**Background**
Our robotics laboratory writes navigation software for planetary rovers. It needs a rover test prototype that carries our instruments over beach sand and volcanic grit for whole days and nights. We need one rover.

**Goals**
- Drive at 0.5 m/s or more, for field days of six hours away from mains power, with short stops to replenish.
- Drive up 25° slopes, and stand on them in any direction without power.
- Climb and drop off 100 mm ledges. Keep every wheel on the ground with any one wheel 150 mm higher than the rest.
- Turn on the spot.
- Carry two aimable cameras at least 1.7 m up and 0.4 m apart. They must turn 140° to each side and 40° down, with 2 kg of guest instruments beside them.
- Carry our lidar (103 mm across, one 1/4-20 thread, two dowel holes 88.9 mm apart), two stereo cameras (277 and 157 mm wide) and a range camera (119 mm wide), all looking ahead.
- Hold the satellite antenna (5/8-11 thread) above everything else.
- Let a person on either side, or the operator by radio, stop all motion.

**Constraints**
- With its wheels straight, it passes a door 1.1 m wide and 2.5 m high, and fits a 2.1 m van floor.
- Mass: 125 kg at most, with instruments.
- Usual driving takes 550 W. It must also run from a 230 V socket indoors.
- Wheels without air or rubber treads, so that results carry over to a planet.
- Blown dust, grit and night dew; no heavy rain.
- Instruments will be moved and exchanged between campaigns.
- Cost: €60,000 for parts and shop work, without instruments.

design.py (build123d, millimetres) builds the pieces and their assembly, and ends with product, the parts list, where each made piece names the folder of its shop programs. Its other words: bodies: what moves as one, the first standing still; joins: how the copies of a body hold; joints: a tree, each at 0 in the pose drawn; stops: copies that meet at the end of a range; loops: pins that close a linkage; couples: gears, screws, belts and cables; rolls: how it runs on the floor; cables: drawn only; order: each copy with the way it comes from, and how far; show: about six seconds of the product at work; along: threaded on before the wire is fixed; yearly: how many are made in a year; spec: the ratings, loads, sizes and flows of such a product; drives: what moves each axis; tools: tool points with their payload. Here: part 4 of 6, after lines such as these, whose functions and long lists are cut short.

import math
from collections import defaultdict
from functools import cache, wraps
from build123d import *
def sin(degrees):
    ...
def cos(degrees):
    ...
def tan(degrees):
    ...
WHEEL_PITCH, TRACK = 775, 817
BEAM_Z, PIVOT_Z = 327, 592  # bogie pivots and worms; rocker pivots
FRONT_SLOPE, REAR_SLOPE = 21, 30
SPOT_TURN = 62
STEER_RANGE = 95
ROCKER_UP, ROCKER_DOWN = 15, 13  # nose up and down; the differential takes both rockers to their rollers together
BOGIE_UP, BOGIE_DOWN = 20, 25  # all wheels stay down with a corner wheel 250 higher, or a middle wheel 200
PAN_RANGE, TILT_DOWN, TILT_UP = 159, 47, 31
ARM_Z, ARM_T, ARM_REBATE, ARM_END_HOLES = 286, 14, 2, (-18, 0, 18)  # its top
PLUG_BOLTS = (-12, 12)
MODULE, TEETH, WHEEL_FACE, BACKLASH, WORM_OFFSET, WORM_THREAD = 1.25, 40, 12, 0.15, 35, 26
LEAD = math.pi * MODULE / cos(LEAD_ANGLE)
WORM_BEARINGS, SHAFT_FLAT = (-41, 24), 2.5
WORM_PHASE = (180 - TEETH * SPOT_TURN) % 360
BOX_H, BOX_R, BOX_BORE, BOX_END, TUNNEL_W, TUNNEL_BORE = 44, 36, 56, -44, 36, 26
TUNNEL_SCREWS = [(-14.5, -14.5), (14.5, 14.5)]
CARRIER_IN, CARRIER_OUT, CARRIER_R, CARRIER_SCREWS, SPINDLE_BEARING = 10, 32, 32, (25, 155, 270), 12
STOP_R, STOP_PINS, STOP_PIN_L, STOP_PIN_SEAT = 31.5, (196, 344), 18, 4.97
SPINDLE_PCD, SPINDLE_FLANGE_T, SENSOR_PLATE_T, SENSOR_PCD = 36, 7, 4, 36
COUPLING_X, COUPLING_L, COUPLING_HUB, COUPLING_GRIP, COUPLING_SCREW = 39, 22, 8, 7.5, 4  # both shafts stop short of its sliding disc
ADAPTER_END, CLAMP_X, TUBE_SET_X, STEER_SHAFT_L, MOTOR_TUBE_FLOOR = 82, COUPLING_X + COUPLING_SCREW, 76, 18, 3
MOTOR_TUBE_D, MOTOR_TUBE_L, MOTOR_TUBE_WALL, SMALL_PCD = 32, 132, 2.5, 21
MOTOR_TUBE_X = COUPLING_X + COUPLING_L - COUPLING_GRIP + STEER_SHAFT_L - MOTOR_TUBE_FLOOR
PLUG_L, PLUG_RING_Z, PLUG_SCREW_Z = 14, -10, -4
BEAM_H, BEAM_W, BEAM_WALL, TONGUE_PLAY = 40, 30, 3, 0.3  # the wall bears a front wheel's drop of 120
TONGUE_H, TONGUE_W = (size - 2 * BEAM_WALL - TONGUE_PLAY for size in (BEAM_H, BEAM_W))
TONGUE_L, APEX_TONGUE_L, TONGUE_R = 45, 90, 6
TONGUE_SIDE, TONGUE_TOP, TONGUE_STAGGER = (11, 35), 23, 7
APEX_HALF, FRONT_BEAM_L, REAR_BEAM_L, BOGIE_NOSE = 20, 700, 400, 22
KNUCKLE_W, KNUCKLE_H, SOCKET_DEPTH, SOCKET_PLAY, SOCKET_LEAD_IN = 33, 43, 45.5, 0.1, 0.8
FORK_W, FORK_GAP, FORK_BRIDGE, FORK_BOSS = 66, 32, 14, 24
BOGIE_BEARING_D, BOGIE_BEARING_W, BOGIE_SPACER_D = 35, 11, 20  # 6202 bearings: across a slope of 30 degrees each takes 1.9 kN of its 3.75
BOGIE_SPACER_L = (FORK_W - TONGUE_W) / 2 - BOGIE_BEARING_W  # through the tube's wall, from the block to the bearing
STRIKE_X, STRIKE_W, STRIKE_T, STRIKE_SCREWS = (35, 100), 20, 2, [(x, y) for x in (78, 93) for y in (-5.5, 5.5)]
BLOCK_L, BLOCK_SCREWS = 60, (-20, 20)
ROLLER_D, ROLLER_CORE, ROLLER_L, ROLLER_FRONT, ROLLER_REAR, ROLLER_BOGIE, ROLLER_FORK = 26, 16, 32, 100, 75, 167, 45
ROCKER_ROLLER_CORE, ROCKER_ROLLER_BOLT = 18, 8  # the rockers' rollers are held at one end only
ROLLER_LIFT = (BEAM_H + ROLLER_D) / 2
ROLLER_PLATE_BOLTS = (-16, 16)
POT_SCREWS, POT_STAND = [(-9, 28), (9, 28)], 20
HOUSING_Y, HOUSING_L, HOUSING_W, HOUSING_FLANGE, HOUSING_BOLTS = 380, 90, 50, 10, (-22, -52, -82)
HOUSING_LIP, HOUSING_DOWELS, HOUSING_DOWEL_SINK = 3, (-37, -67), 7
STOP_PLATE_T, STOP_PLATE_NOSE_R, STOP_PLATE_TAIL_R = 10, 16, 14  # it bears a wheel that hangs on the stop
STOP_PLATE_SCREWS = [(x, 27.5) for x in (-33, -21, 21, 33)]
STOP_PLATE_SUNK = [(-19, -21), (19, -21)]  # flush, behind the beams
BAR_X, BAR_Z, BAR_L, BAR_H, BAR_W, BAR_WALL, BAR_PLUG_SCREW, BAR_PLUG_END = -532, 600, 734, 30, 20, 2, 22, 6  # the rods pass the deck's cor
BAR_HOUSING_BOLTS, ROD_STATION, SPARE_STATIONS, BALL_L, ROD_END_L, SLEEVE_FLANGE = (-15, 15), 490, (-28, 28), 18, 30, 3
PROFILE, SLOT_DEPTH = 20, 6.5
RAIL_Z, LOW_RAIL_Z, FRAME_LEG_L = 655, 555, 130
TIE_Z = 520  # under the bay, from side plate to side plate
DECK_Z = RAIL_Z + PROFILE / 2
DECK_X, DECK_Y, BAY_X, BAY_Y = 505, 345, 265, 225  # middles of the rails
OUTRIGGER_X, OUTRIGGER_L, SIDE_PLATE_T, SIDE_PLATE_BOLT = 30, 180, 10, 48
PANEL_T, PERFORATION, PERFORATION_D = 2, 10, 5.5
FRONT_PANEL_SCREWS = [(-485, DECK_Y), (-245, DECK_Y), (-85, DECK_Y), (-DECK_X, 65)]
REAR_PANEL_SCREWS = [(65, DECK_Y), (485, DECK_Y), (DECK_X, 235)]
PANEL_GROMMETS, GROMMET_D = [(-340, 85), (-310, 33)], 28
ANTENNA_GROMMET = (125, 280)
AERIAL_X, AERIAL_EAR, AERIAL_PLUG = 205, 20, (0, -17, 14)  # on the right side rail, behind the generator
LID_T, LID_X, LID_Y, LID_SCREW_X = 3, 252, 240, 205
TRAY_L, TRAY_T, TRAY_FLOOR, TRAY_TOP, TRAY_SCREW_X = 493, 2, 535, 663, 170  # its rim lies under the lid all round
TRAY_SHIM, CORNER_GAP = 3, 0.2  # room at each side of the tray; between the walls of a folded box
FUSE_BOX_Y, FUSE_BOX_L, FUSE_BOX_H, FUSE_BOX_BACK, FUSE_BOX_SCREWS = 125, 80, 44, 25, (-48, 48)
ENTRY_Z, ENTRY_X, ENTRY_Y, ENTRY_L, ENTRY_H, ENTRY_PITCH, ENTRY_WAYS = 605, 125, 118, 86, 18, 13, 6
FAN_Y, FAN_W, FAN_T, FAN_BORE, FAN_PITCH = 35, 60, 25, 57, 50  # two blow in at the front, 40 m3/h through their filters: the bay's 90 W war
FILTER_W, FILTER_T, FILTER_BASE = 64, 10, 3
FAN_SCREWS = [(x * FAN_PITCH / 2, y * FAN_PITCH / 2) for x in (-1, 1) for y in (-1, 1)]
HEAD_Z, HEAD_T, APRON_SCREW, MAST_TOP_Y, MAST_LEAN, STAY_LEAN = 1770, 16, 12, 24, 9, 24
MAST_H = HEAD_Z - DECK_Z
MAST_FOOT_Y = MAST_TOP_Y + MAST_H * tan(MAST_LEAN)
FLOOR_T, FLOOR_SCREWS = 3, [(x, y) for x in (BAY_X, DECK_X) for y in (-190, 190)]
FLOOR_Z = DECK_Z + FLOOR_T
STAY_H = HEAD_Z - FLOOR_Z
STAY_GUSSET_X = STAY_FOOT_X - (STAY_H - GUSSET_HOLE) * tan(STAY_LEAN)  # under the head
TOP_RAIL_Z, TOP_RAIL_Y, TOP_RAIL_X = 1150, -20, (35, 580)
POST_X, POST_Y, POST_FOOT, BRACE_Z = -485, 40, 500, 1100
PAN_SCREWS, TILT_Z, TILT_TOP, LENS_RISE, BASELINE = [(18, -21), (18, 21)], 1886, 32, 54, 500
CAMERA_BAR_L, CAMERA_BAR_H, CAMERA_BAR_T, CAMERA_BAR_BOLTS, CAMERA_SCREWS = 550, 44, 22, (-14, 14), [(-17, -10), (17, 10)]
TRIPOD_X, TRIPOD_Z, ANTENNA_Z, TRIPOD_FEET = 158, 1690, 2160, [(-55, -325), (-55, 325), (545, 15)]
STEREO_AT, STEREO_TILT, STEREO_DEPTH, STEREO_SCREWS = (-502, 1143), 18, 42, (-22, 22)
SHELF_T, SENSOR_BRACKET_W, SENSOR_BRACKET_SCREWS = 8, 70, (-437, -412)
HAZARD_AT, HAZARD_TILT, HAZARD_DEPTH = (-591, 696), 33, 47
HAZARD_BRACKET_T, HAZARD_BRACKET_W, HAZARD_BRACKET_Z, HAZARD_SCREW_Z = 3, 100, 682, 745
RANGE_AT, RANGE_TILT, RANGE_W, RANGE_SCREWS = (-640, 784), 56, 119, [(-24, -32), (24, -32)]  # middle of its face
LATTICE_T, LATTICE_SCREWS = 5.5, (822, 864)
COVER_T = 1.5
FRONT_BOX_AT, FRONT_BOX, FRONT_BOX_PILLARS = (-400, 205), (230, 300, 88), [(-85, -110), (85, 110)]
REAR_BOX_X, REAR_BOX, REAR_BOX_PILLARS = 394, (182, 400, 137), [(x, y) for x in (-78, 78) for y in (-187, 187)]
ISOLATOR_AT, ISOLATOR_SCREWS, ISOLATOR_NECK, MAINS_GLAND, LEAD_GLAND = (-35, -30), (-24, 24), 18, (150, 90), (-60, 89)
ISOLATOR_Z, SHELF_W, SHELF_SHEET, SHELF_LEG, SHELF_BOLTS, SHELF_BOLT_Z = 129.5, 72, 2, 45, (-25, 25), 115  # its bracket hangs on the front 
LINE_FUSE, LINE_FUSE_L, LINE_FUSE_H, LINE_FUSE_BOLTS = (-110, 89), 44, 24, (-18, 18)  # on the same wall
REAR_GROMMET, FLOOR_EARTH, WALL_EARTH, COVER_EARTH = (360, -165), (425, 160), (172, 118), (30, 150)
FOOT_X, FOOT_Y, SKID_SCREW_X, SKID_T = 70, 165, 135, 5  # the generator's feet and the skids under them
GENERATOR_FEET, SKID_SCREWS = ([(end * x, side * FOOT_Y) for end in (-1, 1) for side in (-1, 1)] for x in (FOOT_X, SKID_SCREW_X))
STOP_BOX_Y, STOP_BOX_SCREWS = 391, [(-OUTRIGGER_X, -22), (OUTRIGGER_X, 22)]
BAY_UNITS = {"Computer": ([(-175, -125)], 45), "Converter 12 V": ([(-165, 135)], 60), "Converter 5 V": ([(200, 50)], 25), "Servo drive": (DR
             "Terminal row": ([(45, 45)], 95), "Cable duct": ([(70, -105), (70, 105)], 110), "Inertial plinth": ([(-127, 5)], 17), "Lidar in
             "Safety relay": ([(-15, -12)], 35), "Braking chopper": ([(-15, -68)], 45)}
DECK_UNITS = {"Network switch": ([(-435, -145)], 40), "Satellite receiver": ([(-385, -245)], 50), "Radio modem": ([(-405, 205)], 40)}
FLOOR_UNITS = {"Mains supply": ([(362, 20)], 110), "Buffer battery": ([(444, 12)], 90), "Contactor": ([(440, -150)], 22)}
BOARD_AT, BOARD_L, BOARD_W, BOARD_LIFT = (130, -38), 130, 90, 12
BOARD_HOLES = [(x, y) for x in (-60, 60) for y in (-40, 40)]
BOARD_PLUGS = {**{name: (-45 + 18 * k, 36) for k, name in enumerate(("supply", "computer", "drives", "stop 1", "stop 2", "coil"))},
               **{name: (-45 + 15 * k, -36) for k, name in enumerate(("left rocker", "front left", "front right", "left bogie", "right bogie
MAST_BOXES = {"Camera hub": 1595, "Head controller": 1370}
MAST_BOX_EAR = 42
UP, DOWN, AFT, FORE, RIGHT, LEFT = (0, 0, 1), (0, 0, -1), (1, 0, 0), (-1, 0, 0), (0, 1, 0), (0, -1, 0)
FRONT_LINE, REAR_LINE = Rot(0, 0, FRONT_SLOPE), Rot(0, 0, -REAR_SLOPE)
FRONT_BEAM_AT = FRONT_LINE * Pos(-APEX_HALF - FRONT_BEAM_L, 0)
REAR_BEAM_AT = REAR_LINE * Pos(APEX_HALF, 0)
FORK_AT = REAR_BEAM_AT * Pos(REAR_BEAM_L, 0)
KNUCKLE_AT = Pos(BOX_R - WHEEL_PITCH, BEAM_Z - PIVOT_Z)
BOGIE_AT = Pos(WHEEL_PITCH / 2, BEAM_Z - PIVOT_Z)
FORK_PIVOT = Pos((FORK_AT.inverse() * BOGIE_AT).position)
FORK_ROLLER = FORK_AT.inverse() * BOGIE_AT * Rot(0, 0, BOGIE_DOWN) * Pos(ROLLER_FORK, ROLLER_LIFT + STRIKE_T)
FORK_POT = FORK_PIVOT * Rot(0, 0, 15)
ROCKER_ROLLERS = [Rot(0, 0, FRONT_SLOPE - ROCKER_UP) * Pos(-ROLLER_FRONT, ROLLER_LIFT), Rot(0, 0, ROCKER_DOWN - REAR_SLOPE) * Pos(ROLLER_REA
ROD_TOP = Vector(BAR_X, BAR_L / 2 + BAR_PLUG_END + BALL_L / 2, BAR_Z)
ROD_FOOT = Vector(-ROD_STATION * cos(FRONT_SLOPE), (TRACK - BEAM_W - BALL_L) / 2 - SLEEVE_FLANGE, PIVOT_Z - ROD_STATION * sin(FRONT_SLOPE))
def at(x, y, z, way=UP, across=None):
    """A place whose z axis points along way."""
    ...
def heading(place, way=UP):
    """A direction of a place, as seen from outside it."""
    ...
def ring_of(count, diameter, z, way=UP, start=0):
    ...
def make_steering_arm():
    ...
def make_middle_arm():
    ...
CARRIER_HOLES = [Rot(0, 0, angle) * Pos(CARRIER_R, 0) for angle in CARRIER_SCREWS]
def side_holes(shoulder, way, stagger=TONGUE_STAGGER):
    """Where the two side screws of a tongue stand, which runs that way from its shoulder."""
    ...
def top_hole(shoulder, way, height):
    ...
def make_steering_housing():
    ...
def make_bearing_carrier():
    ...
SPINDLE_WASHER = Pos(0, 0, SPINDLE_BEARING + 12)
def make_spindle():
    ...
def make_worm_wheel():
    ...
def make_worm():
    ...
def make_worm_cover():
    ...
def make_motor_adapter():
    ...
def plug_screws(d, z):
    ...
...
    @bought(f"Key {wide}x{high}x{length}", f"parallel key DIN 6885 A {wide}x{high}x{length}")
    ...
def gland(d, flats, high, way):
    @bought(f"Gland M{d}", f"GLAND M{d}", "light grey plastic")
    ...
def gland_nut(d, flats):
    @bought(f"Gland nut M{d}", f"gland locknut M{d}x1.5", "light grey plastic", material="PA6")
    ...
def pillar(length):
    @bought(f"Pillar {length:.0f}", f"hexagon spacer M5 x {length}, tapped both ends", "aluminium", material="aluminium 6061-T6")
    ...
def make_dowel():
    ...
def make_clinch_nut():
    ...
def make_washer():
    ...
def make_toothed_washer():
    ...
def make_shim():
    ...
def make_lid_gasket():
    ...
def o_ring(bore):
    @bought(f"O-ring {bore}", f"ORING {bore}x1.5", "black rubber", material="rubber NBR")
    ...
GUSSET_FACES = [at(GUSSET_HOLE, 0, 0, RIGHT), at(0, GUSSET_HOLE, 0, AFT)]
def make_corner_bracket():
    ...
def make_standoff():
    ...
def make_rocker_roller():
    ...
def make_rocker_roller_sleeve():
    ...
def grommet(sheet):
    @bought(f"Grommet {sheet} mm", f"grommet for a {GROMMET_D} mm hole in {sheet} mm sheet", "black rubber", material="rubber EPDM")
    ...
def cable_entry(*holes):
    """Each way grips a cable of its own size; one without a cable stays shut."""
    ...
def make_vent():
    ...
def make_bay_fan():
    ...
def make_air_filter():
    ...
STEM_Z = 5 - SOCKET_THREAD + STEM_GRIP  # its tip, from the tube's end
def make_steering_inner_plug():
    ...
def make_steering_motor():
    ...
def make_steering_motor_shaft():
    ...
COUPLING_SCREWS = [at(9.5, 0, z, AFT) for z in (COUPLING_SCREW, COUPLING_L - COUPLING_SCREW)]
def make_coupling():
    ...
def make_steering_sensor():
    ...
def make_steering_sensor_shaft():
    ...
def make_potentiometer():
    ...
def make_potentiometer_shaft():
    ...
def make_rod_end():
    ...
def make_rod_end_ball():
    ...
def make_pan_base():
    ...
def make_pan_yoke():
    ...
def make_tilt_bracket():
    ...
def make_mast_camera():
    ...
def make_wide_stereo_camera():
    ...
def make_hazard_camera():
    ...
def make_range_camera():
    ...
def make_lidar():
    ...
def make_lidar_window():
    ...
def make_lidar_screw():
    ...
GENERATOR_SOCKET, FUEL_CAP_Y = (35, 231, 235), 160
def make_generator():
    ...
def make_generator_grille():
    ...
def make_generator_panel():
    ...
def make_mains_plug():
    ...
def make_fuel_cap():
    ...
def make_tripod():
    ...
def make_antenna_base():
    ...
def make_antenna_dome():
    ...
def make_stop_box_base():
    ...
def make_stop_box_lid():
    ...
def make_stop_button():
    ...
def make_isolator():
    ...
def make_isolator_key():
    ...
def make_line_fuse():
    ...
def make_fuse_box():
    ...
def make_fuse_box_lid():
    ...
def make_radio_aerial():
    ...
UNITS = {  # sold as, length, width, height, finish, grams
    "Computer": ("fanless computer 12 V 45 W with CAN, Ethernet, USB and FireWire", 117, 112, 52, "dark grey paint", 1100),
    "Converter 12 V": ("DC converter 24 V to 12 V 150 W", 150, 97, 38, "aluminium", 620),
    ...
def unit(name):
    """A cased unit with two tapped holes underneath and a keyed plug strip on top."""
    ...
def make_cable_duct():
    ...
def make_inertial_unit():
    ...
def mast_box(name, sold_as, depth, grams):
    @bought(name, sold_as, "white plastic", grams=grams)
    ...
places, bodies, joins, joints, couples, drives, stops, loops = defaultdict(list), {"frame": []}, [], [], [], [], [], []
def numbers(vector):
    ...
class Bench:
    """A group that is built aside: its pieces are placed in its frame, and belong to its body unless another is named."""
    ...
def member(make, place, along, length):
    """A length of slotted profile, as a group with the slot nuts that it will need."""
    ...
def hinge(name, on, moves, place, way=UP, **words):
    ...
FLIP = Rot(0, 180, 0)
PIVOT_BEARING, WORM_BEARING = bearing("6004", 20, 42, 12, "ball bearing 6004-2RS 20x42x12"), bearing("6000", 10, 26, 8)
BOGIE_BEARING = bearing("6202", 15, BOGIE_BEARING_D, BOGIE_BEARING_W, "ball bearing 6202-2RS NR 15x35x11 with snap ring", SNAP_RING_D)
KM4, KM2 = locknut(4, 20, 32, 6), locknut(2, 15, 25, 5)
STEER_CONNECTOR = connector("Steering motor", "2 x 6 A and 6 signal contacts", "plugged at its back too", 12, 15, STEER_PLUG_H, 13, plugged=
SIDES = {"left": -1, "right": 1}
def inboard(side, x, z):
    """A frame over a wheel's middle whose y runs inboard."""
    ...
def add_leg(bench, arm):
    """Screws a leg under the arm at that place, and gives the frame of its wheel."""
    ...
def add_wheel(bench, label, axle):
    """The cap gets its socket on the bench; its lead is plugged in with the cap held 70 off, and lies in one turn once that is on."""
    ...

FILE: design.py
def steering_gearbox(label, link, frame, toward, turn):
    """toward: 1 if the beam lies along the frame's x, -1 if against it."""
    steering, worm, turned = f"{label} steering", f"{label} worm", Rot(0, 0, turn)
    housing = Pos() if toward > 0 else FLIP
    line = housing * at(0, WORM_OFFSET, 0, AFT, RIGHT)
    rings = bearing("7004", 20, 42, 12, "angular contact ball bearing 7004 20x42x12")

    lower = Bench(f"{label} spindle", link, frame)
    carrier = lower.put(make_bearing_carrier, FLIP)
    lower.bearing(rings, FLIP * Pos(0, 0, SPINDLE_BEARING), steering, link, carrier)
    lower.put(lip_seal(28, 42, 7), Pos(0, 0, 0.5 - CARRIER_OUT), way=DOWN, join=(carrier, "press"))
    lower.put(make_dowel, *[Rot(0, 0, angle) * Pos(STOP_R, 0, -BOX_H / 2 - STOP_PIN_L) for angle in STOP_PINS], way=DOWN, travel=20, join=(carrier, "press"))
    lower.put(make_spindle, turned, way=DOWN, travel=80, body=steering)
    lower.put(key(6, 4, 20), turned * Pos(7.5, 0), way=AFT, travel=8, body=steering)
    wheel = lower.put(make_worm_wheel, turned, travel=55, body=steering)

    sensor = Bench(f"{label} sensor", link, frame * Pos(0, 0, CARRIER_OUT))
    sensor.put(make_sensor_plate, Pos())
    sensor.unit(Pos(0, 0, SENSOR_PLATE_T), (make_steering_sensor, link, Rot(0, 0, 90 - 90 * toward)), (make_steering_sensor_shaft, steering, turned))
    sensor.screws(SUNK, 3, 8, ring_of(2, SENSOR_PCD, 0, DOWN))

    tube = Bench(f"{label} motor tube", link, frame * line * Pos(0, 0, MOTOR_TUBE_X))
    tube.put(make_motor_tube, Pos())
    motor = tube.unit(Pos(0, 0, MOTOR_TUBE_FLOOR) * FLIP, (make_steering_motor, link), (make_steering_motor_shaft, worm), way=DOWN, travel=160)
    tube.screws(SUNK, 3, 8, ring_of(3, SMALL_PCD, 0, DOWN))
    tube.put(make_coupling, coupling := Pos(0, 0, COUPLING_X - MOTOR_TUBE_X), way=DOWN, body=worm)
    tube.screws(SET, 4, 6, [coupling * COUPLING_SCREWS[1] * Pos(0, 0, -1)], worm)
    plug = Bench(f"{label} tube plug", link, tube.frame * Pos(0, 0, MOTOR_TUBE_L))
    plug.put(make_tube_plug, Pos())
    plug.put(o_ring(24), Pos(0, 0, PLUG_RING_Z), way=DOWN, travel=10)
    socket = plug.put(STEER_CONNECTOR[0], Pos(0, 0, 5), travel=14)
    plug.put(make_steering_inner_plug, Pos(0, 0, STEM_Z), way=DOWN, travel=20, join=(socket, "press"))  # on the motor's lead, drawn out of the tube; held by its contact springs
    tube.fit(plug, UP, 30)
    tube.screws(BUTTON, 3, 6, plug_screws(MOTOR_TUBE_D, MOTOR_TUBE_L))
    tube.put(STEER_CONNECTOR[1], Pos(0, 0, MOTOR_TUBE_L + 5), travel=14)

    box = Bench(f"{label} gearbox", link, frame)
    box.put(make_steering_housing, housing)  # packed with 25 g of polyglycol worm-gear grease before the upper carrier goes on
    box.fit(lower, DOWN, 80)
    box.screws(CAP, 4, 20, [p * at(0, 0, -CARRIER_OUT, DOWN) for p in CARRIER_HOLES])
    carrier = box.put(make_bearing_carrier, Pos())
    box.bearing(rings, Pos(0, 0, SPINDLE_BEARING), steering, link, carrier)
    box.lock(KM4, turned * SPINDLE_WASHER, steering)
    box.fit(sensor, UP, 20)
    box.screws(CAP, 4, 25, [p * Pos(0, 0, CARRIER_OUT + SENSOR_PLATE_T) for p in CARRIER_HOLES])
    shaft = box.put(make_worm, line * Rot(0, 0, WORM_PHASE), travel=90, body=worm, lead=round(LEAD, 4), at=numbers((frame * line).position))
    for z, way in zip(WORM_BEARINGS, (DOWN, UP)):
        joins.append([box.unit(line * Pos(0, 0, z), (WORM_BEARING[0], worm), (WORM_BEARING[1], link), way=way)[0], shaft, "press"])
    box.put(make_worm_cover, line * Pos(0, 0, BOX_END), way=DOWN)
    box.screws(CAP, 4, 14, [line * at(x, y, BOX_END - 5, DOWN) for x, y in TUNNEL_SCREWS])
    box.put(make_motor_adapter, line, travel=60)
    box.screws(CAP, 4, 55, [line * Pos(x, y, ADAPTER_END) for x, y in TUNNEL_SCREWS])
    box.fit(tube, heading(line), 60)
    box.screws(SET, 5, 6, [line * at(0, side * (MOTOR_TUBE_D / 2 + 5.98), TUBE_SET_X, (0, side, 0)) for side in (-1, 1)])
    box.put(screw(SET, 4, 6), line * Pos(0, 0, COUPLING_X) * COUPLING_SCREWS[0] * Pos(0, 0, -1), travel=20, body=worm)
    box.screws(SET, 6, 6, [line * at(TUNNEL_W / 2, 0, CLAMP_X, AFT)])

    hinge(steering, link, steering, frame, range=[-STEER_RANGE - turn, STEER_RANGE - turn])
    hinge(worm, link, worm, frame * Pos(0, WORM_OFFSET), AFT)
    couples.append({"follows": worm, "drive": steering, "ratio": TEETH, "between": [shaft, wheel]})
    drives.append({"joint": steering, "by": motor, "rated": 16, "peak": 25, "speed": 60, "brake": False})  # 59 mN m x 21 x 40, at 78 and 42 per cent
    return box


def spot_turn(side, end):
    return -side * end * SPOT_TURN


def corner(label, link, side, end):
    frame = inboard(side, end * WHEEL_PITCH, BEAM_Z)
    arm = Rot(0, 0, spot_turn(side, end)) * Pos(0, 0, ARM_Z - BEAM_Z)
    bench = Bench(f"{label} corner", f"{label} steering", frame)
    plate = bench.put(make_steering_arm, arm)
    bench.put(make_dowel, arm * Pos(0, STOP_R, 4.5 - STOP_PIN_L), travel=20, join=(plate, "press"))
    axle = add_leg(bench, arm)
    bench.fit(steering_gearbox(label, link, frame, side * end, spot_turn(side, end)), UP, 30)
    bench.screws(CAP, 6, 14, [arm * p for p in ring_of(4, SPINDLE_PCD, 6.5 - ARM_T, DOWN, 45)])
    add_wheel(bench, label, axle)
    return bench


def outward(side):
    """In a side view: z outboard, y still up."""
    return FLIP if side > 0 else Pos()


def tube_screws(bench, side, line, shoulder, way, stagger=TONGUE_STAGGER):
    bench.screws(BUTTON, 6, 30, [line * p * outward(side) * Pos(0, 0, BEAM_W / 2) for p in side_holes(shoulder, way, stagger)])
    bench.screws(BUTTON, 6, 12, [line * top_hole(shoulder, way, BEAM_H)])


def add_potentiometer(bench, label, face, turns_with, body=None):
    """face: where the shaft leaves its bearing, z pointing away."""
    holder = Bench(f"{label} potentiometer", body or bench.body, bench.frame * face)
    holder.put(make_potentiometer_bracket, Pos())
    holder.unit(Pos(0, 0, POT_STAND + 3), (make_potentiometer, holder.body), (make_potentiometer_shaft, turns_with))
    holder.put(nut("Thin nut M10", "ISO4035 M10x0.75", 10, 16, 5), Pos(0, 0, POT_STAND) * FLIP, travel=25)
    bench.fit(holder, heading(face), 30)
    bench.screws(CAP, 4, 30, [face * Pos(x, y, POT_STAND + 3) for x, y in POT_SCREWS], body)


def side_frame(side):
    return Pos(0, side * TRACK / 2, PIVOT_Z) * Rot(90, 0, 0)


def bogie(label, side):
    name, nose, out = f"{label} bogie", Pos(-WHEEL_PITCH / 2, 0), outward(side)
    middle = Bench(f"middle {label} leg", name, inboard(side, 0, ARM_Z))
    middle.put(make_middle_arm, Pos())
    add_wheel(middle, f"middle {label}", add_leg(middle, Pos()))

    bench = Bench(name, name, side_frame(side) * BOGIE_AT)
    bench.put(make_bogie_beam, nose * Pos(-BOGIE_NOSE, 0))
    bench.put(make_bogie_block, Pos(), way=FORE, travel=WHEEL_PITCH / 2 + 2 * BLOCK_L)
    bench.screws(BUTTON, 6, 12, [at(x, -BEAM_H / 2, 0, LEFT) for x in BLOCK_SCREWS])
    bench.put(make_roller_block, Pos(-ROLLER_BOGIE, 0), way=FORE, travel=WHEEL_PITCH / 2)
    bench.put(make_nose_block, nose, way=FORE, travel=60)
    bench.screws(BUTTON, 6, 30, [nose * NOSE_SCREW * out * Pos(0, 0, BEAM_W / 2)])
    bench.strike = bench.put(make_strike_plate, STRIKE_AT)
    bench.screws(BUTTON, 3, 6, [STRIKE_AT * Pos(x, y, STRIKE_T) for x, y in STRIKE_SCREWS])
    bench.fit(middle, LEFT, 30)
    bench.screws(CAP, 6, 55, [nose * at(x, BEAM_H / 2, 0, RIGHT) for x in PLUG_BOLTS])
    plate = Pos(-ROLLER_BOGIE, 0) * out * Pos(0, 0, -BEAM_W / 2)
    bench.put(make_roller_plate, plate * Pos(0, 0, -3), way=DOWN)
    bench.stop = bench.roller(plate * Pos(0, ROLLER_LIFT))
    for x, y, wide in ((0, ROLLER_LIFT, ROLLER_L), *[(x, 0, BEAM_W) for x in ROLLER_PLATE_BOLTS]):
        bench.bolt(6, 45, plate * Pos(x, y, wide), wide + 3)
    bench.fit(corner(f"rear {label}", name, side, 1), AFT, 260)
    tube_screws(bench, side, Pos(), WHEEL_PITCH / 2 - BOX_R, -1, 0)
    return bench


def suspension(label, side):
    """One side: rocker, bogie, three wheels, and the housing by which it hangs under the deck."""
    rocker, swing, out = f"{label} rocker", f"{label} bogie", outward(side)
    hinge(rocker, "frame", rocker, side_frame(side), DOWN, range=[-ROCKER_DOWN, ROCKER_UP], holds_by="load")
    hinge(swing, rocker, swing, side_frame(side) * BOGIE_AT, DOWN, range=[-BOGIE_DOWN, BOGIE_UP], holds_by="load")

    fork = Bench(f"{label} fork", rocker, side_frame(side) * FORK_AT)
    cheeks = fork.put(make_fork, Pos())
    tail = fork.roller(FORK_ROLLER * Pos(0, 0, -ROLLER_L / 2), RIGHT)
    fork.bolt(6, 80, FORK_ROLLER * out * Pos(0, 0, FORK_W / 2), FORK_W, CAP)

    pivot = Bench(f"{label} pivot", "frame", Pos(0, side * HOUSING_Y, PIVOT_Z) * Rot(90, 0, 0))
    housing = pivot.put(make_rocker_housing, out)
    pivot.put(make_dowel, *[out * p * Pos(0, 0, -HOUSING_DOWEL_SINK) for p in HOUSING_PINS], travel=20, join=(housing, "press"))
    pivot.bearing(PIVOT_BEARING, out * Pos(0, 0, HOUSING_LIP - HOUSING_L), rocker, "frame", housing, travel=HOUSING_L + 10)
    pivot.put(make_rocker_spacer, out * Pos(0, 0, HOUSING_LIP + 12 - HOUSING_L), travel=90, body=rocker)
    pivot.bearing(PIVOT_BEARING, out * Pos(0, 0, -12), rocker, "frame", housing)
    pivot.put(make_stop_plate, Pos(0, 0, -STOP_PLATE_T * (side > 0)), way=heading(out))
    for standard, spots in ((SUNK, STOP_PLATE_SUNK), (BUTTON, STOP_PLATE_SCREWS)):
        pivot.screws(standard, 5, 20, [out * Pos(x, y, STOP_PLATE_T) for x, y in spots])
    rollers = [pivot.roller(p * out * Pos(0, 0, STOP_PLATE_T), rubber=make_rocker_roller, sleeve=make_rocker_roller_sleeve) for p in ROCKER_ROLLERS]
    for p in ROCKER_ROLLERS:
        pivot.bolt(ROCKER_ROLLER_BOLT, 55, p * out * Pos(0, 0, STOP_PLATE_T + ROLLER_L), STOP_PLATE_T + ROLLER_L)

    bench = Bench(f"{label} side", rocker, side_frame(side))
    bench.put(make_apex_block, Pos())
    front = bench.put(make_front_beam, FRONT_BEAM_AT, way=FORE, travel=APEX_TONGUE_L + 15)
    tube_screws(bench, side, FRONT_BEAM_AT, FRONT_BEAM_L, -1)
    rear = bench.put(make_rear_beam, REAR_BEAM_AT, way=AFT, travel=APEX_TONGUE_L + 15)
    tube_screws(bench, side, REAR_BEAM_AT, 0, 1)
    bench.fit(fork, heading(FORK_AT, AFT))
    tube_screws(bench, side, REAR_BEAM_AT, REAR_BEAM_L, -1)
    bench.put(make_knuckle, KNUCKLE_AT, way=heading(FRONT_LINE, FORE), travel=60)
    tube_screws(bench, side, FRONT_BEAM_AT, 0, 1)
    bench.put(make_crush_sleeve, FRONT_LINE * Pos(-ROD_STATION, 0) * outward(-side) * Pos(0, 0, BEAM_W / 2))
    bench.fit(corner(f"front {label}", rocker, side, -1), FORE, 260)
    bench.screws(BUTTON, 6, 25, [KNUCKLE_AT * p * out * Pos(0, 0, KNUCKLE_W / 2) for p in side_holes(0, 1, 0)])
    bench.screws(BUTTON, 6, 12, [KNUCKLE_AT * top_hole(0, 1, KNUCKLE_H)])
    bench.fit(truck := bogie(label, side), LEFT, 90)
    for face in (FORK_AT * FORK_PIVOT * turn * Pos(0, 0, TONGUE_W / 2) for turn in (Pos(), FLIP)):
        bench.put(make_bogie_spacer, face, body=swing)
        bench.bearing(BOGIE_BEARING, face * Pos(0, 0, BOGIE_SPACER_L), swing, rocker, cheeks)
    pin = FORK_AT * FORK_POT * out
    bench.put(make_bogie_shaft, pin, travel=90, body=swing)
    bench.lock(KM2, pin * pivot_washer(-FORK_W / 2), swing)
    add_potentiometer(bench, swing, pin * FLIP * Pos(0, 0, FORK_W / 2), swing)
    face = out * Pos(0, 0, HOUSING_Y - TRACK / 2)
    bench.put(make_rocker_shaft, face, travel=160)
    bench.put(make_apex_spacer, face, way=DOWN, travel=120)
    bench.fit(pivot, heading(out, DOWN), 130)
    bench.lock(KM4, face * pivot_washer(HOUSING_LIP - HOUSING_L))
    if side < 0:
        add_potentiometer(bench, rocker, face * FLIP * Pos(0, 0, HOUSING_L), rocker, "frame")
    stops.extend({"joint": joint, "at": angle, "between": pair} for joint, angle, pair in (
        (rocker, ROCKER_UP, [front, rollers[0]]), (rocker, -ROCKER_DOWN, [rear, rollers[1]]), (swing, BOGIE_UP, [truck.stop, rear]), (swing, -BOGIE_DOWN, [truck.strike, tail])))
    return bench


def butt_screws(bench, faces, length=25):
    bench.put(screw(CAP, 5, length), *[face * Pos(0, 0, -SLOT_DEPTH) for face in faces], travel=length + PROFILE / 2)


def corner_bracket(bench, place, foot, upright, sheet=0):
    """Its foot is screwed to a profile, through the sheet that lies on it, or without one into tapped metal."""
    bench.put(make_corner_bracket, place, way=(0.707, 0.707, 0), travel=20)
    if foot:
        bench.to_slot(foot, [place * GUSSET_FACES[0] * Pos(0, 0, -sheet)], 3 + sheet)
    else:
        bench.screws(BUTTON, 5, 12, [place * GUSSET_FACES[0] * Pos(0, 0, 3)])
    bench.to_slot(upright, [place * GUSSET_FACES[1]], 3)


rover, both = Bench("rover"), (-1, 1)

# The deck frame
mast_rail, stay_rail = member(make_mast_rail, Pos(-BAY_X, 0, RAIL_Z), RIGHT, 2 * CROSS_HALF), member(make_stay_rail, Pos(BAY_X, 0, RAIL_Z), RIGHT, 2 * CROSS_HALF)
front_rail, rear_rail = member(make_front_rail, Pos(-DECK_X, 0, RAIL_Z), RIGHT, 2 * CROSS_HALF), member(make_rear_rail, Pos(DECK_X, 0, RAIL_Z), RIGHT, 2 * CROSS_HALF)
bay_rails = {side: member(make_bay_rail, Pos(0, side * BAY_Y, RAIL_Z), AFT, 2 * BAY_X) for side in both}
spine = member(make_spine, Pos(-(DECK_X + BAY_X) / 2, 0, RAIL_Z), AFT, 2 * SPINE_HALF)
for group in (mast_rail, *bay_rails.values(), stay_rail, spine, front_rail):
    rover.fit(group, UP, 30)
butt_screws(rover, [on_face((end * BAY_X, side * BAY_Y, RAIL_Z), (end, 0, 0)) for end in both for side in both] + [on_face((-BAY_X, 0, RAIL_Z), AFT), on_face((-DECK_X, 0, RAIL_Z), FORE)])

# The mast's three uprights and its head
upright = member(make_mast_upright, Pos(-BAY_X, 0, DECK_Z), UP, MAST_H)
mast_legs = [member(make_mast_leg, Pos(-BAY_X, side * MAST_FOOT_Y, DECK_Z) * Rot(0, 0, 90 * side) * Rot(0, -MAST_LEAN, 0), UP, MAST_H + 30) for side in both]
rover.fit(upright, UP, 30)
corner_bracket(rover, at(-BAY_X - PROFILE / 2, 0, DECK_Z, RIGHT, FORE), spine, upright)
for group, foot in zip(mast_legs, mast_foot_screws()):
    rover.fit(group, FORE, 30)
    rover.screws(CAP, 5, 25, [Pos(-BAY_X, 0, RAIL_Z) * foot])
HEAD_AT = Pos(-BAY_X, 0, HEAD_Z)
rover.put(make_mast_head, HEAD_AT)
for group, place in zip((mast_legs[0], upright, mast_legs[1]), APRON_SCREWS):
    rover.to_slot(group, [HEAD_AT * place * Pos(0, 0, -PROFILE / 2)], PROFILE / 2, CAP)

# The lower frame, then each side plate with its outriggers and side rails
low_rails = {side: member(make_low_side_rail, Pos(0, side * BAY_Y, LOW_RAIL_Z), AFT, 2 * BAY_X + PROFILE) for side in both}
rover.put(make_frame_leg, *[Pos(end * BAY_X, side * FRAME_LEG_Y, RAIL_Z - PROFILE / 2) for end in both for side in both], way=DOWN)
butt_screws(rover, [on_face((end * BAY_X, side * FRAME_LEG_Y, RAIL_Z), UP) for end in both for side in both])
for group in low_rails.values():
    rover.fit(group, DOWN)
rover.put(make_low_cross_rail, *[Pos(end * BAY_X, 0, LOW_RAIL_Z) for end in both], way=DOWN, travel=60)
rover.screws(BUTTON, 5, 50, [on_face((end * BAY_X, side * FRAME_LEG_Y, LOW_RAIL_Z), (0, side, 0)) for end in both for side in both])
outriggers, side_rails = {}, {}

for label, side in SIDES.items():
    plate_at = Pos(0, side * (OUTRIGGER_Y - SIDE_PLATE_T), RAIL_Z) * Rot(90, 0, 0) * outward(side)
    wing = Bench(f"{label} wing")
    wing.put(make_side_plate, plate_at)
    for end in both:
        outriggers[side, end] = member(make_outrigger, Pos(end * OUTRIGGER_X, 0) * plate_at * Pos(0, -PROFILE / 2, SIDE_PLATE_T), UP, OUTRIGGER_L)
        side_rails[side, end] = member(make_side_rail, at(end * RAIL_ROOT, side * DECK_Y, RAIL_Z, (0, 0, -side * end), (end, 0, 0)), AFT, DECK_X)
        edge = Bench(f"{label} {'rear' if end > 0 else 'front'} edge")
        edge.fit(outriggers[side, end], UP)
        edge.fit(side_rails[side, end], (end, 0, 0))
        edge.screws(BUTTON, 5, 30, [on_face((end * OUTRIGGER_X, side * DECK_Y, RAIL_Z), (-end, 0, 0))])
        wing.fit(edge, (0, side, 0))
    wing.screws(SUNK, 5, 20, [plate_at * p for p in OUTRIGGER_SCREWS])
    rover.fit(wing, (0, side, 0), 140)
    for profile, level in ((bay_rails[side], RAIL_Z), (low_rails[side], LOW_RAIL_Z)):
        rover.to_slot(profile, [on_face((x, side * BAY_Y, level), (0, side, 0)) for x in (-SIDE_PLATE_BOLT, SIDE_PLATE_BOLT)], SIDE_PLATE_T, CAP)
rover.fit(rear_rail, UP, 30)
butt_screws(rover, [on_face((end * x, side * DECK_Y, RAIL_Z), (0, side, 0)) for side in both for end in both for x in (BAY_X, DECK_X)])

# The front posts, braced to the mast
posts = {side: member(make_front_post, Pos(POST_X, side * POST_Y, POST_FOOT), UP, BRACE_Z - POST_FOOT) for side in both}
brace, yoke = member(make_brace, Pos((POST_X - BAY_X) / 2, 0, BRACE_Z), AFT, 2 * BRACE_HALF), Bench("post top")
for side, group in posts.items():
    rover.fit(group, AFT, 30)
    rover.to_slot(group, [on_face((POST_X, side * POST_Y, RAIL_Z), FORE)], PROFILE)
yoke.put(make_post_beam, Pos(POST_X, 0, BRACE_Z))
yoke.fit(brace, AFT)
butt_screws(yoke, [on_face((POST_X, 0, BRACE_Z), FORE)])
rover.fit(yoke, UP, 30)
butt_screws(rover, [on_face((POST_X, side * POST_Y, BRACE_Z), UP) for side in both])
for side in both:
    corner_bracket(rover, at(-BAY_X - PROFILE / 2, 0, BRACE_Z + side * PROFILE / 2, (0, side, 0), FORE), brace, upright)
for (name, z), words in zip(MAST_BOXES.items(), (("FireWire hub 12 V, fed by its bus", 55, 160), ("pan-tilt controller 24 V", 36, 220))):
    rover.put(mast_box(name, *words), ears := at(PROFILE / 2 - BAY_X, 0, z, AFT, UP))
    rover.to_slot(upright, [ears * Pos(x, 0) for x in (-MAST_BOX_EAR, MAST_BOX_EAR)], 3)


def add_units(bench, table, z, sheet, d, turn=0):
    """Cased units stand on a sheet whose top is at z, and are screwed from below."""
    for name, (spots, half) in table.items():
        if name in UNITS:
            bench.put(unit(name), *[Pos(x, y, z) * Rot(0, 0, turn) for x, y in spots], travel=160)
            bench.screws(BUTTON, d, next(n for n in (8, 10, 12) if n >= sheet + 1.25 * d), [p * at(0, 0, z - sheet, DOWN) for p in unit_screws(spots, half, turn)])


# The bay
BAY_FLOOR = TRAY_FLOOR + TRAY_T
tray = Bench("tray")
sheet = tray.put(make_bay_tray, Pos(0, 0, TRAY_FLOOR))
tray.put(make_standoff, *[Pos(*BOARD_AT, TRAY_FLOOR) * Pos(x, y) for x, y in BOARD_HOLES], way=DOWN, travel=20, join=(sheet, "press"))
rover.fit(tray, DOWN, 160)
for place in (p * Pos(0, 0, -TRAY_SHIM) for p in TRAY_SCREWS):
    rover.put(make_shim, place, way=AFT, travel=25)
    rover.to_slot((bay_rails if place.position.Z > ENTRY_Z else low_rails)[1 if place.position.Y > 0 else -1], [place], TRAY_SHIM + TRAY_T)
for place, holes in ((ENTRIES[-1, -1], (6, 7, 4, 0, 0, 4)), (ENTRIES[1, -1], (6, 7, 4, 0, 0, 0)), *[(ENTRIES[side, 1], (5, 4, 7, 6, 7, 4)) for side in both],
                     (END_ENTRIES[-1, -1], (4, 5, 4, 6, 6, 5)), (END_ENTRIES[1, -1], (6, 6, 5, 4, 4, 4)), (END_ENTRIES[-1, 1], (5, 4, 8, 8, 4, 0))):
    rover.put(cable_entry(*holes), place, travel=12, join=(sheet, "snap"))
add_units(rover, BAY_UNITS, BAY_FLOOR, TRAY_T, 4)
rover.put(make_bay_fan, *[p * Pos(0, 0, -TRAY_T) for p in AIR_INLETS], way=AFT, travel=130)
for openings, length, fan in ((AIR_INLETS, 40, FAN_T), (AIR_OUTLETS, 12, 0)):
    rover.put(make_air_filter, *openings)
    for place in (p * Pos(x, y, FILTER_BASE) for p in openings for x, y in FAN_SCREWS):
        rover.bolt(4, length, place, FILTER_BASE + TRAY_T + fan)
case = rover.put(make_fuse_box, FUSE_BOX_AT, travel=70)
for x in FUSE_BOX_SCREWS:
    rover.bolt(4, 12, FUSE_BOX_AT * Pos(x, 0, 3), TRAY_T + 3)
rover.put(make_fuse_box_lid, FUSE_BOX_AT, travel=20, join=(case, "snap"))
rover.put(make_cable_duct, *[Pos(x, y, BAY_FLOOR) for x, y in BAY_UNITS["Cable duct"][0]], travel=70)
for place in unit_screws(*BAY_UNITS["Cable duct"]):
    rover.bolt(4, 10, place * at(0, 0, TRAY_FLOOR, DOWN), TRAY_T + 2)
INERTIAL_AT = Pos(*BAY_UNITS["Inertial plinth"][0][0], BAY_FLOOR)
rover.put(make_inertial_plinth, INERTIAL_AT)
rover.screws(BUTTON, 4, 10, [p * at(0, 0, TRAY_FLOOR, DOWN) for p in unit_screws(*BAY_UNITS["Inertial plinth"])])
rover.put(make_inertial_unit, INERTIAL_AT * Pos(0, 0, PLINTH_H))
rover.screws(CAP, 4, 30, [p * Pos(0, 0, BAY_FLOOR + PLINTH_H + 22) for p in unit_screws(*BAY_UNITS["Inertial plinth"])])
BOARD_PLACE = Pos(*BOARD_AT, TRAY_FLOOR + BOARD_LIFT)
rover.put(make_chassis_board, BOARD_PLACE)
rover.screws(CAP, 3, 8, [BOARD_PLACE * Pos(x, y, 1.6) for x, y in BOARD_HOLES])

# The deck
PANEL_TOP = DECK_Z + PANEL_T
for side in both:
    lying = Pos(0, 0, DECK_Z + PANEL_T * (side < 0)) * Rot(90 - 90 * side, 0, 0)
    sheet = rover.put(make_front_panel, lying, way=RIGHT, travel=360)
    rover.put(grommet(PANEL_T), *[Pos(x, side * y, DECK_Z) for x, y in PANEL_GROMMETS], travel=12, join=(sheet, "snap"))
    sheet = rover.put(make_rear_panel, lying, way=(0, 0, side), travel=20)
    rover.put(grommet(PANEL_T), Pos(ANTENNA_GROMMET[0], side * ANTENNA_GROMMET[1], DECK_Z), travel=12, join=(sheet, "snap"))
    for x, y in FRONT_PANEL_SCREWS + REAR_PANEL_SCREWS:
        rover.to_slot(side_rails[side, 1 if x > 0 else -1] if y == DECK_Y else rear_rail if x > 0 else front_rail, [Pos(x, side * y, DECK_Z)], PANEL_T)
floor = Bench("rear floor")
sheet = floor.put(make_rear_floor, Pos(0, 0, DECK_Z))
floor.put(grommet(FLOOR_T), Pos(*REAR_GROMMET, DECK_Z), travel=12, join=(sheet, "snap"))
floor.earth(FLOOR_EARTH_AT := Pos(*FLOOR_EARTH, DECK_Z), sheet, FLOOR_T)
tub = Bench("rear box", "frame", REAR_BOX_AT := Pos(REAR_BOX_X, 0, FLOOR_Z))
tub.earth(WALL_EARTH_AT * FLIP, tub.put(make_rear_box, Pos()), COVER_T)
floor.fit(tub, UP, 30)
add_units(floor, FLOOR_UNITS, FLOOR_Z + COVER_T, FLOOR_T + COVER_T, 4, 90)
for place, body, locknut_of_gland in ((MAINS_GLAND_AT, gland(16, 19, 25, 9.5), gland_nut(16, 22)), (LEAD_GLAND_AT, gland(12, 15, 22, 6), gland_nut(12, 17))):
    floor.put(body, REAR_BOX_AT * place, travel=12)
    floor.put(locknut_of_gland, REAR_BOX_AT * place * at(0, 0, -COVER_T, DOWN), travel=12)
switch = Bench("isolator", "frame", REAR_BOX_AT)
switch.put(make_isolator_bracket, SHELF_AT)
switch.unit(switch_at := Pos(*ISOLATOR_AT, ISOLATOR_Z), (make_isolator, None), (make_isolator_key, None), way=DOWN, travel=50)
switch.screws(BUTTON, 5, 10, [switch_at * Pos(0, y, SHELF_SHEET) for y in ISOLATOR_SCREWS])
floor.fit(switch, UP, 60)
for side, place in zip(both, SHELF_HOLES):
    floor.bolt(4, 12, REAR_BOX_AT * place, COVER_T + SHELF_SHEET, path=((12, 0, 0), (0, side * 25, 0), (0, 0, 60)))
floor.put(make_line_fuse, LINE_FUSE_PLACE := REAR_BOX_AT * LINE_FUSE_AT * FLIP * Pos(0, 0, COVER_T), travel=20)
for place in LINE_FUSE_HOLES:
    floor.bolt(4, 12, REAR_BOX_AT * place, COVER_T + 3, path=((LINE_FUSE_H + 6, 0, 0), (0, 0, 100)))
rover.fit(floor, UP, 30)
for x, y in FLOOR_SCREWS:
    rover.put(make_toothed_washer, Pos(x, y, FLOOR_Z), travel=10)  # bites through the anodising, and so earths the frame
    rover.to_slot(stay_rail if x == BAY_X else rear_rail, [Pos(x, y, DECK_Z)], FLOOR_T + 1)
for make, side in ((make_left_box_floor, -1), (make_right_box_floor, 1)):
    rover.put(make, front_box_at(side, PANEL_TOP))
add_units(rover, DECK_UNITS, PANEL_TOP + COVER_T, PANEL_T + COVER_T, 5)
rover.put(make_radio_aerial, AERIAL_AT := Pos(AERIAL_X, DECK_Y, PANEL_TOP))
rover.to_slot(side_rails[1, 1], [AERIAL_AT * Pos(x, 0, -PANEL_T) for x in (-AERIAL_EAR, AERIAL_EAR)], PANEL_T + 3)

# The suspension and the differential
for label, side in SIDES.items():
    rover.fit(suspension(label, side), DOWN, 150)
    for end in both:
        rover.to_slot(outriggers[side, end], [at(end * OUTRIGGER_X, side * (HOUSING_Y + z), PIVOT_Z + HOUSING_TOP, DOWN) for z in HOUSING_BOLTS], HOUSING_FLANGE, CAP)
rover.put(make_tie_rail, Pos(0, 0, TIE_Z), way=DOWN)
rover.screws(CAP, 5, 20, [at(0, side * OUTRIGGER_Y, TIE_Z, (0, side, 0)) for side in both])
BAR_AT = at(BAR_SHAFT_X, 0, BAR_Z, FORE, LEFT)
hinge("differential", "frame", "differential bar", BAR_AT)  # the rods swing it 20 degrees each way
bar_pivot = Bench("bar pivot", "frame", BAR_AT)
case = bar_pivot.put(make_bar_housing, Pos())
bar_pivot.bearing(BOGIE_BEARING, Pos(0, 0, BAR_HOUSING_FRONT - BOGIE_BEARING_W), "differential bar", "frame", case)
bar_pivot.put(make_bar_spacer, Pos(0, 0, BOGIE_BEARING_W - FORK_W / 2), way=DOWN, body="differential bar")
bar_pivot.bearing(BOGIE_BEARING, FLIP * Pos(0, 0, FORK_W / 2 - BOGIE_BEARING_W), "differential bar", "frame", case)
rover.fit(bar_pivot, FORE, 40)
for side, group in posts.items():
    rover.to_slot(group, [on_face((POST_X, side * POST_Y, BAR_Z + z), FORE) for z in BAR_HOUSING_BOLTS], 15, CAP)
bar = Bench("differential bar", "differential bar", BAR_AT * Pos(0, 0, (FORK_W - BAR_W) / 2))
bar.put(make_differential_bar, Pos(-BAR_L / 2, 0))
bar.put(make_bar_block, Pos(), way=AFT, travel=BAR_L / 2 + BLOCK_L)
bar.screws(BUTTON, 6, 12, [at(x, BAR_H / 2, 0, RIGHT) for x in BLOCK_SCREWS])
bar.put(make_bar_plug, *[at(side * BAR_L / 2, 0, 0, (side, 0, 0), UP) for side in both])
bar.screws(BUTTON, 6, 20, [Pos(side * (BAR_L / 2 - BAR_PLUG_SCREW), 0, BAR_W / 2) for side in both])
bar.put(make_bogie_shaft, Pos(0, 0, (BAR_W - FORK_W) / 2), travel=90)
bar.put(make_bogie_spacer, Pos(0, 0, -BAR_W / 2 - BOGIE_SPACER_L), way=DOWN, travel=60)
rover.fit(bar, FORE, 70)
rover.lock(KM2, BAR_AT * pivot_washer(-FORK_W / 2), "differential bar")
for label, side in SIDES.items():
    top, foot = (Vector(p.X, side * p.Y, p.Z) for p in (ROD_TOP, ROD_FOOT))
    way = (top - foot).normalized()
    square = (Vector(RIGHT) - way * way.Y).normalized()
    link = Bench(f"{label} rod", f"{label} rod")
    link.put(make_rod, at(*(top + foot) / 2, way))
    for centre, toward, body in ((top, -way, "differential bar"), (foot, way, f"{label} rocker")):
        eye = at(*centre, square, toward)
        link.put(nut("Thin nut M6", "ISO4035 M6", 6, 10, 3), eye * at(ROD_END_L, 0, 0, AFT), way=DOWN, travel=20)
        link.unit(eye, (make_rod_end, link.body), (make_rod_end_ball, body, eye.inverse() * at(*centre, RIGHT)), way=FORE, travel=20)
    rover.fit(link, (-sin(FRONT_SLOPE), 0, cos(FRONT_SLOPE)), 80)
    rover.screws(CAP, 6, 30, [at(*top, (0, side, 0)) * Pos(0, 0, BALL_L / 2)], "differential bar")
    stud, grip = at(*foot, (0, -side, 0)) * Pos(0, 0, BALL_L / 2), BALL_L + SLEEVE_FLANGE + BEAM_W
    rover.body = f"{label} rocker"
    rover.put(make_washer, stud * at(0, 0, -grip, DOWN), travel=20)
    rover.bolt(6, 60, stud, grip + 1.6, CAP)
    rover.body = "frame"
    joints.append({"name": f"{label} rod", "type": "ball", "on": "differential bar", "moves": f"{label} rod", "at": numbers(top), "axis": numbers(way)})
    loops.append({"between": [f"{label} rod", f"{label} rocker"], "at": numbers(foot), "axis": list(RIGHT), "type": "ball"})


def add_cover(cover, place, pillars, height, sheet, floor=0):
    """Pillars hold a cover down on the sheet, and stand on the floor that lies in it."""
    rover.put(pillar(height - COVER_T - floor), *[place * Pos(x, y, floor) for x, y in pillars], travel=20)
    rover.screws(BUTTON, 5, 12, [place * at(x, y, -sheet, DOWN) for x, y in pillars])
    rover.fit(cover, UP, height + 10)
    rover.screws(BUTTON, 5, 10, [place * Pos(x, y, height) for x, y in pillars])


# Boxes, generator and stop buttons
for label, side in SIDES.items():
    cover = Bench(f"{label} cover", "frame", front_box_at(side, PANEL_TOP))
    cover.put(make_vent, *PORTS, travel=12, join=(cover.put(make_front_cover, Pos()), "snap"))
    add_cover(cover, cover.frame, FRONT_BOX_PILLARS, FRONT_BOX[2], PANEL_T, COVER_T)
    box_at = Pos(0, side * STOP_BOX_Y, DECK_Z)
    rover.unit(box_at, (make_stop_box_base, None), (make_stop_box_lid, None), (make_stop_button, None))
    for end, (x, y) in zip(both, STOP_BOX_SCREWS):
        rover.to_slot(outriggers[side, end], [box_at * Pos(x, y)], 3)
cover = Bench("rear cover", "frame", REAR_BOX_AT)
sheet = cover.put(make_rear_cover, cover_at := Pos(0, 0, REAR_BOX[2] - COVER_T))
cover.earth(COVER_EARTH_AT, sheet, COVER_T)
cover.put(grommet(COVER_T), cover_at * Pos(*ISOLATOR_AT), travel=12, join=(sheet, "snap"))
add_cover(cover, REAR_BOX_AT, REAR_BOX_PILLARS, REAR_BOX[2], FLOOR_T, COVER_T)
lid = Bench("lid", "frame", Pos(0, 0, PANEL_TOP))
sheet = lid.put(make_bay_lid, Pos())
lid.put(make_clinch_nut, *[at(x, y, 0, DOWN) for x, y in SKID_SCREWS], travel=10, join=(sheet, "press"))
lid.put(make_lid_gasket, Pos(), way=DOWN, travel=15, join=(sheet, "glue"))
rover.fit(lid, UP, 420)
for x, y in LID_SCREWS:
    rover.to_slot(bay_rails[1 if y > 0 else -1], [Pos(x, y, DECK_Z)], PANEL_T + LID_T)
power = Bench("generator", "frame", GENERATOR_AT := Pos(0, 0, PANEL_TOP + LID_T + SKID_T))
_, sockets, *_ = power.unit(Pos(), (make_generator, None), (make_generator_panel, None), (make_generator_grille, None), (make_fuel_cap, None, Pos(0, FUEL_CAP_Y)))
power.put(make_mains_plug, PLUG_AT := at(*GENERATOR_SOCKET, RIGHT) * Pos(0, 0, -6), join=(sockets, "press"))  # held by the socket's contact springs
power.put(make_generator_skid, *[Pos(0, side * FOOT_Y, -SKID_T) for side in both], way=DOWN)
power.screws(SUNK, 6, 16, [at(x, y, -SKID_T, DOWN) for x, y in GENERATOR_FEET])
rover.fit(power, UP, 420)
rover.screws(BUTTON, 5, 12, [GENERATOR_AT * Pos(x, y) for x, y in SKID_SCREWS])

# The stay and the rail
stay = member(make_mast_stay, STAY_AT, UP, STAY_H / cos(STAY_LEAN) + 20)
rear_post = member(make_rear_post, Pos(DECK_X, TOP_RAIL_Y, FLOOR_Z), UP, TOP_RAIL_Z - FLOOR_Z)
rover.fit(stay, LEFT, 60)
rover.fit(rear_post, AFT, 40)
for side in both:
    beside = (0, side, 0)
    corner_bracket(rover, at(BAY_X, side * PROFILE / 2, FLOOR_Z, (side, 0, 0), beside), stay_rail, stay, FLOOR_T)
    corner_bracket(rover, at(STAY_GUSSET_X, side * PROFILE / 2, HEAD_Z, (-side, 0, 0), beside), None, stay)
    corner_bracket(rover, at(DECK_X, TOP_RAIL_Y + side * PROFILE / 2, FLOOR_Z, (side, 0, 0), beside), rear_rail, rear_post, FLOOR_T)
butt_screws(rover, [on_face((DECK_X, TOP_RAIL_Y, RAIL_Z), DOWN)], 30)
rover.fit(top_rail := member(make_top_rail, Pos(TOP_RAIL_X[0], TOP_RAIL_Y, TOP_RAIL_Z), AFT, TOP_RAIL_X[1] - TOP_RAIL_X[0]), LEFT, 40)
butt_screws(rover, [on_face((DECK_X, TOP_RAIL_Y, TOP_RAIL_Z), UP)])
for end in both:
    corner_bracket(rover, at(DECK_X + end * PROFILE / 2, TOP_RAIL_Y, TOP_RAIL_Z - PROFILE / 2, (0, end, 0), (end, 0, 0)), top_rail, rear_post)
rover.to_slot(stay, [on_face((STAY_RAIL_X, 0, TOP_RAIL_Z), LEFT)], PROFILE)

# The front sensors
nose = Bench("hazard camera")
nose.put(make_hazard_camera_bracket, HAZARD_BRACKET_AT)
nose.put(make_hazard_camera, HAZARD_PLACE)
nose.screws(CAP, 3, 8, back_screws(HAZARD_PLACE, HAZARD_DEPTH, HAZARD_BRACKET_T))
rover.fit(nose, FORE)
for group, face in zip(posts.values(), HAZARD_FEET):
    rover.to_slot(group, [face], HAZARD_BRACKET_T)
cradle = Bench("range camera")
cradle.put(make_range_camera, RANGE_PLACE)
for make, side in ((make_left_lattice, -1), (make_right_lattice, 1)):
    cradle.put(make, LATTICE_AT, way=(0, 0, -side))
    cradle.screws(BUTTON, 4, 12, [RANGE_PLACE * at(-side * (RANGE_W / 2 + LATTICE_T), y, z, (-side, 0, 0)) for y, z in RANGE_SCREWS])
rover.fit(cradle, FORE)
for side, group in posts.items():
    rover.to_slot(group, [on_face((POST_X, side * POST_Y, z), (0, side, 0)) for z in LATTICE_SCREWS], RANGE_W / 2 + LATTICE_T - POST_Y - PROFILE / 2)
stack = Bench("sensor stack")
stack.put(make_sensor_bracket, SENSOR_BRACKET_AT)
stack.unit(LIDAR_PLACE, (make_lidar, None), (make_lidar_window, None))
stack.put(make_lidar_screw, LIDAR_PLACE * at(0, 0, -SHELF_T, DOWN), travel=100)
stack.put(make_wide_stereo_camera, STEREO_PLACE, way=AFT, travel=200)
stack.screws(CAP, 3, 16, back_screws(STEREO_PLACE, STEREO_DEPTH, 10))
rover.fit(stack, UP)
rover.to_slot(brace, [on_face((x, 0, BRACE_Z), UP) for x in SENSOR_BRACKET_SCREWS], 6)

# The pan-tilt head and the camera bar
TILT_AT = Pos(-BAY_X, 0, TILT_Z)
base, yoke, cradle = rover.unit(TILT_AT, (make_pan_base, "frame"), (make_pan_yoke, "pan"), (make_tilt_bracket, "tilt"))
rover.screws(CAP, 6, 25, [HEAD_AT * at(x, y, 0, DOWN) for x, y in PAN_SCREWS])
cameras = Bench("camera bar", "tilt", CAMERA_BAR_AT := TILT_AT * aimed((-4 - CAMERA_BAR_BACK, LENS_RISE), 0))
cameras.put(make_camera_bar, Pos())
cameras.put(make_mast_camera, *[Pos(side * BASELINE / 2, 0, -CAMERA_BAR_T) for side in both], way=DOWN)
cameras.screws(CAP, 3, 16, [Pos(side * BASELINE / 2 + x, y, -12) for side in both for x, y in CAMERA_SCREWS])
rover.fit(cameras, UP, 30)
rover.screws(CAP, 4, 50, [CAMERA_BAR_AT * at(x, CAMERA_BAR_H / 2, -CAMERA_BAR_BACK, RIGHT) for x in CAMERA_BAR_BOLTS], "tilt")
hinge("pan", "frame", "pan", TILT_AT, range=[-PAN_RANGE, PAN_RANGE])
hinge("tilt", "pan", "tilt", TILT_AT, RIGHT, range=[-TILT_DOWN, TILT_UP])
drives += [{"joint": "pan", "by": [base, yoke], "rated": 2, "peak": 3, "speed": 60}, {"joint": "tilt", "by": [yoke, cradle], "rated": 2.5, "peak": 3.5, "speed": 60}]

# The tripod and the antenna
rover.put(make_tripod, TRIPOD_AT := Pos(TRIPOD_X, 0, TRIPOD_Z), travel=120)
rover.screws(BUTTON, 5, 12, [at(x, y, DECK_Z, DOWN) for x, y in TRIPOD_FEET])
rover.unit(ANTENNA_AT := Pos(TRIPOD_X, 0, ANTENNA_Z), (make_antenna_base, None), (make_antenna_dome, None))


# ---------------------------------------------------------------- cables

BEND, GREY, BLACK, EARTH = 70, "#b4b8bc plastic", "black rubber", "#8fb420 plastic"


def on(body, place, *point):
    return body, (place * Pos(*point)).position


def fixed(*points):
    return [("frame", Vector(p)) for p in points]


def cable(d, finish, *corners):
    """A cable through corners (body, point), each rounded as widely as its two legs allow."""
    legs = [b - a for (_, a), (_, b) in zip(corners, corners[1:])]
    ways = [leg.normalized() for leg in legs]
    halves = [0, *[tan(a.get_angle(b) / 2) for a, b in zip(ways, ways[1:])], 0]
    through = [(*corners[0], ways[0])]
    for k, (body, point) in enumerate(corners[1:-1]):
        reach = halves[k + 1] * min(BEND, *[0.98 * legs[n].length / (halves[n] + halves[n + 1] + 1e-6) for n in (k, k + 1)])
        through += [(body, point - ways[k] * reach, ways[k]), (body, point + ways[k + 1] * reach, ways[k + 1])]
    through.append((*corners[-1], ways[-1]))
    kept = through[:1] + [b for a, b in zip(through, through[1:]) if (b[1] - a[1]).length > 3 or b is through[-1]]
    return {"d": d, "finish": finish, "through": [[body, [round(v, 1) for v in point], [round(v, 3) for v in way]] for body, point, way in kept]}

def coil(d, finish, body, place, *stations):
    """A lead with slack, wound about a place's z axis through stations (degrees, radius, z)."""
    rows = [Vector(stations[0])]
    for a, b in zip(stations, stations[1:]):
        count = math.ceil(abs(b[0] - a[0]) / 30)
        rows += [Vector(a) + (Vector(b) - Vector(a)) * (k / count) for k in range(1, count + 1)]
    through = []
    for before, here, after in zip(rows[:1] + rows, rows, rows[1:] + rows[-1:]):
        spot, step = place * Rot(0, 0, here.X) * Pos(here.Y, 0, here.Z), after - before
        way = heading(spot, (step.Y, math.radians(step.X) * here.Y, step.Z)).normalized()
        through.append([body, [round(v, 1) for v in spot.position], [round(v, 3) for v in way]])
    return {"d": d, "finish": finish, "through": through}


def entry(place, way, inside=30, outside=40):
    """Out of the bay through one way of a cable entry."""
    return [on("frame", place, (way - (ENTRY_WAYS - 1) / 2) * ENTRY_PITCH, 0, z) for z in (-inside, -4, 4, outside)]


def plug(name, along, copy=0, rise=40):
    """Up from a unit's plug strip."""
    return [on("frame", places[name][copy], along, 0, UNITS[name][3] + 6 + z) for z in (0, rise)]


def board_plug(name, rise=75):
    return [on("frame", BOARD_PLACE, *BOARD_PLUGS[name], 1.6 + z) for z in (0, rise)]


def through_deck(x, y, above=35, below=45):
    return fixed(*[(x, y, DECK_Z + z) for z in (-below, -3, 6, above)])
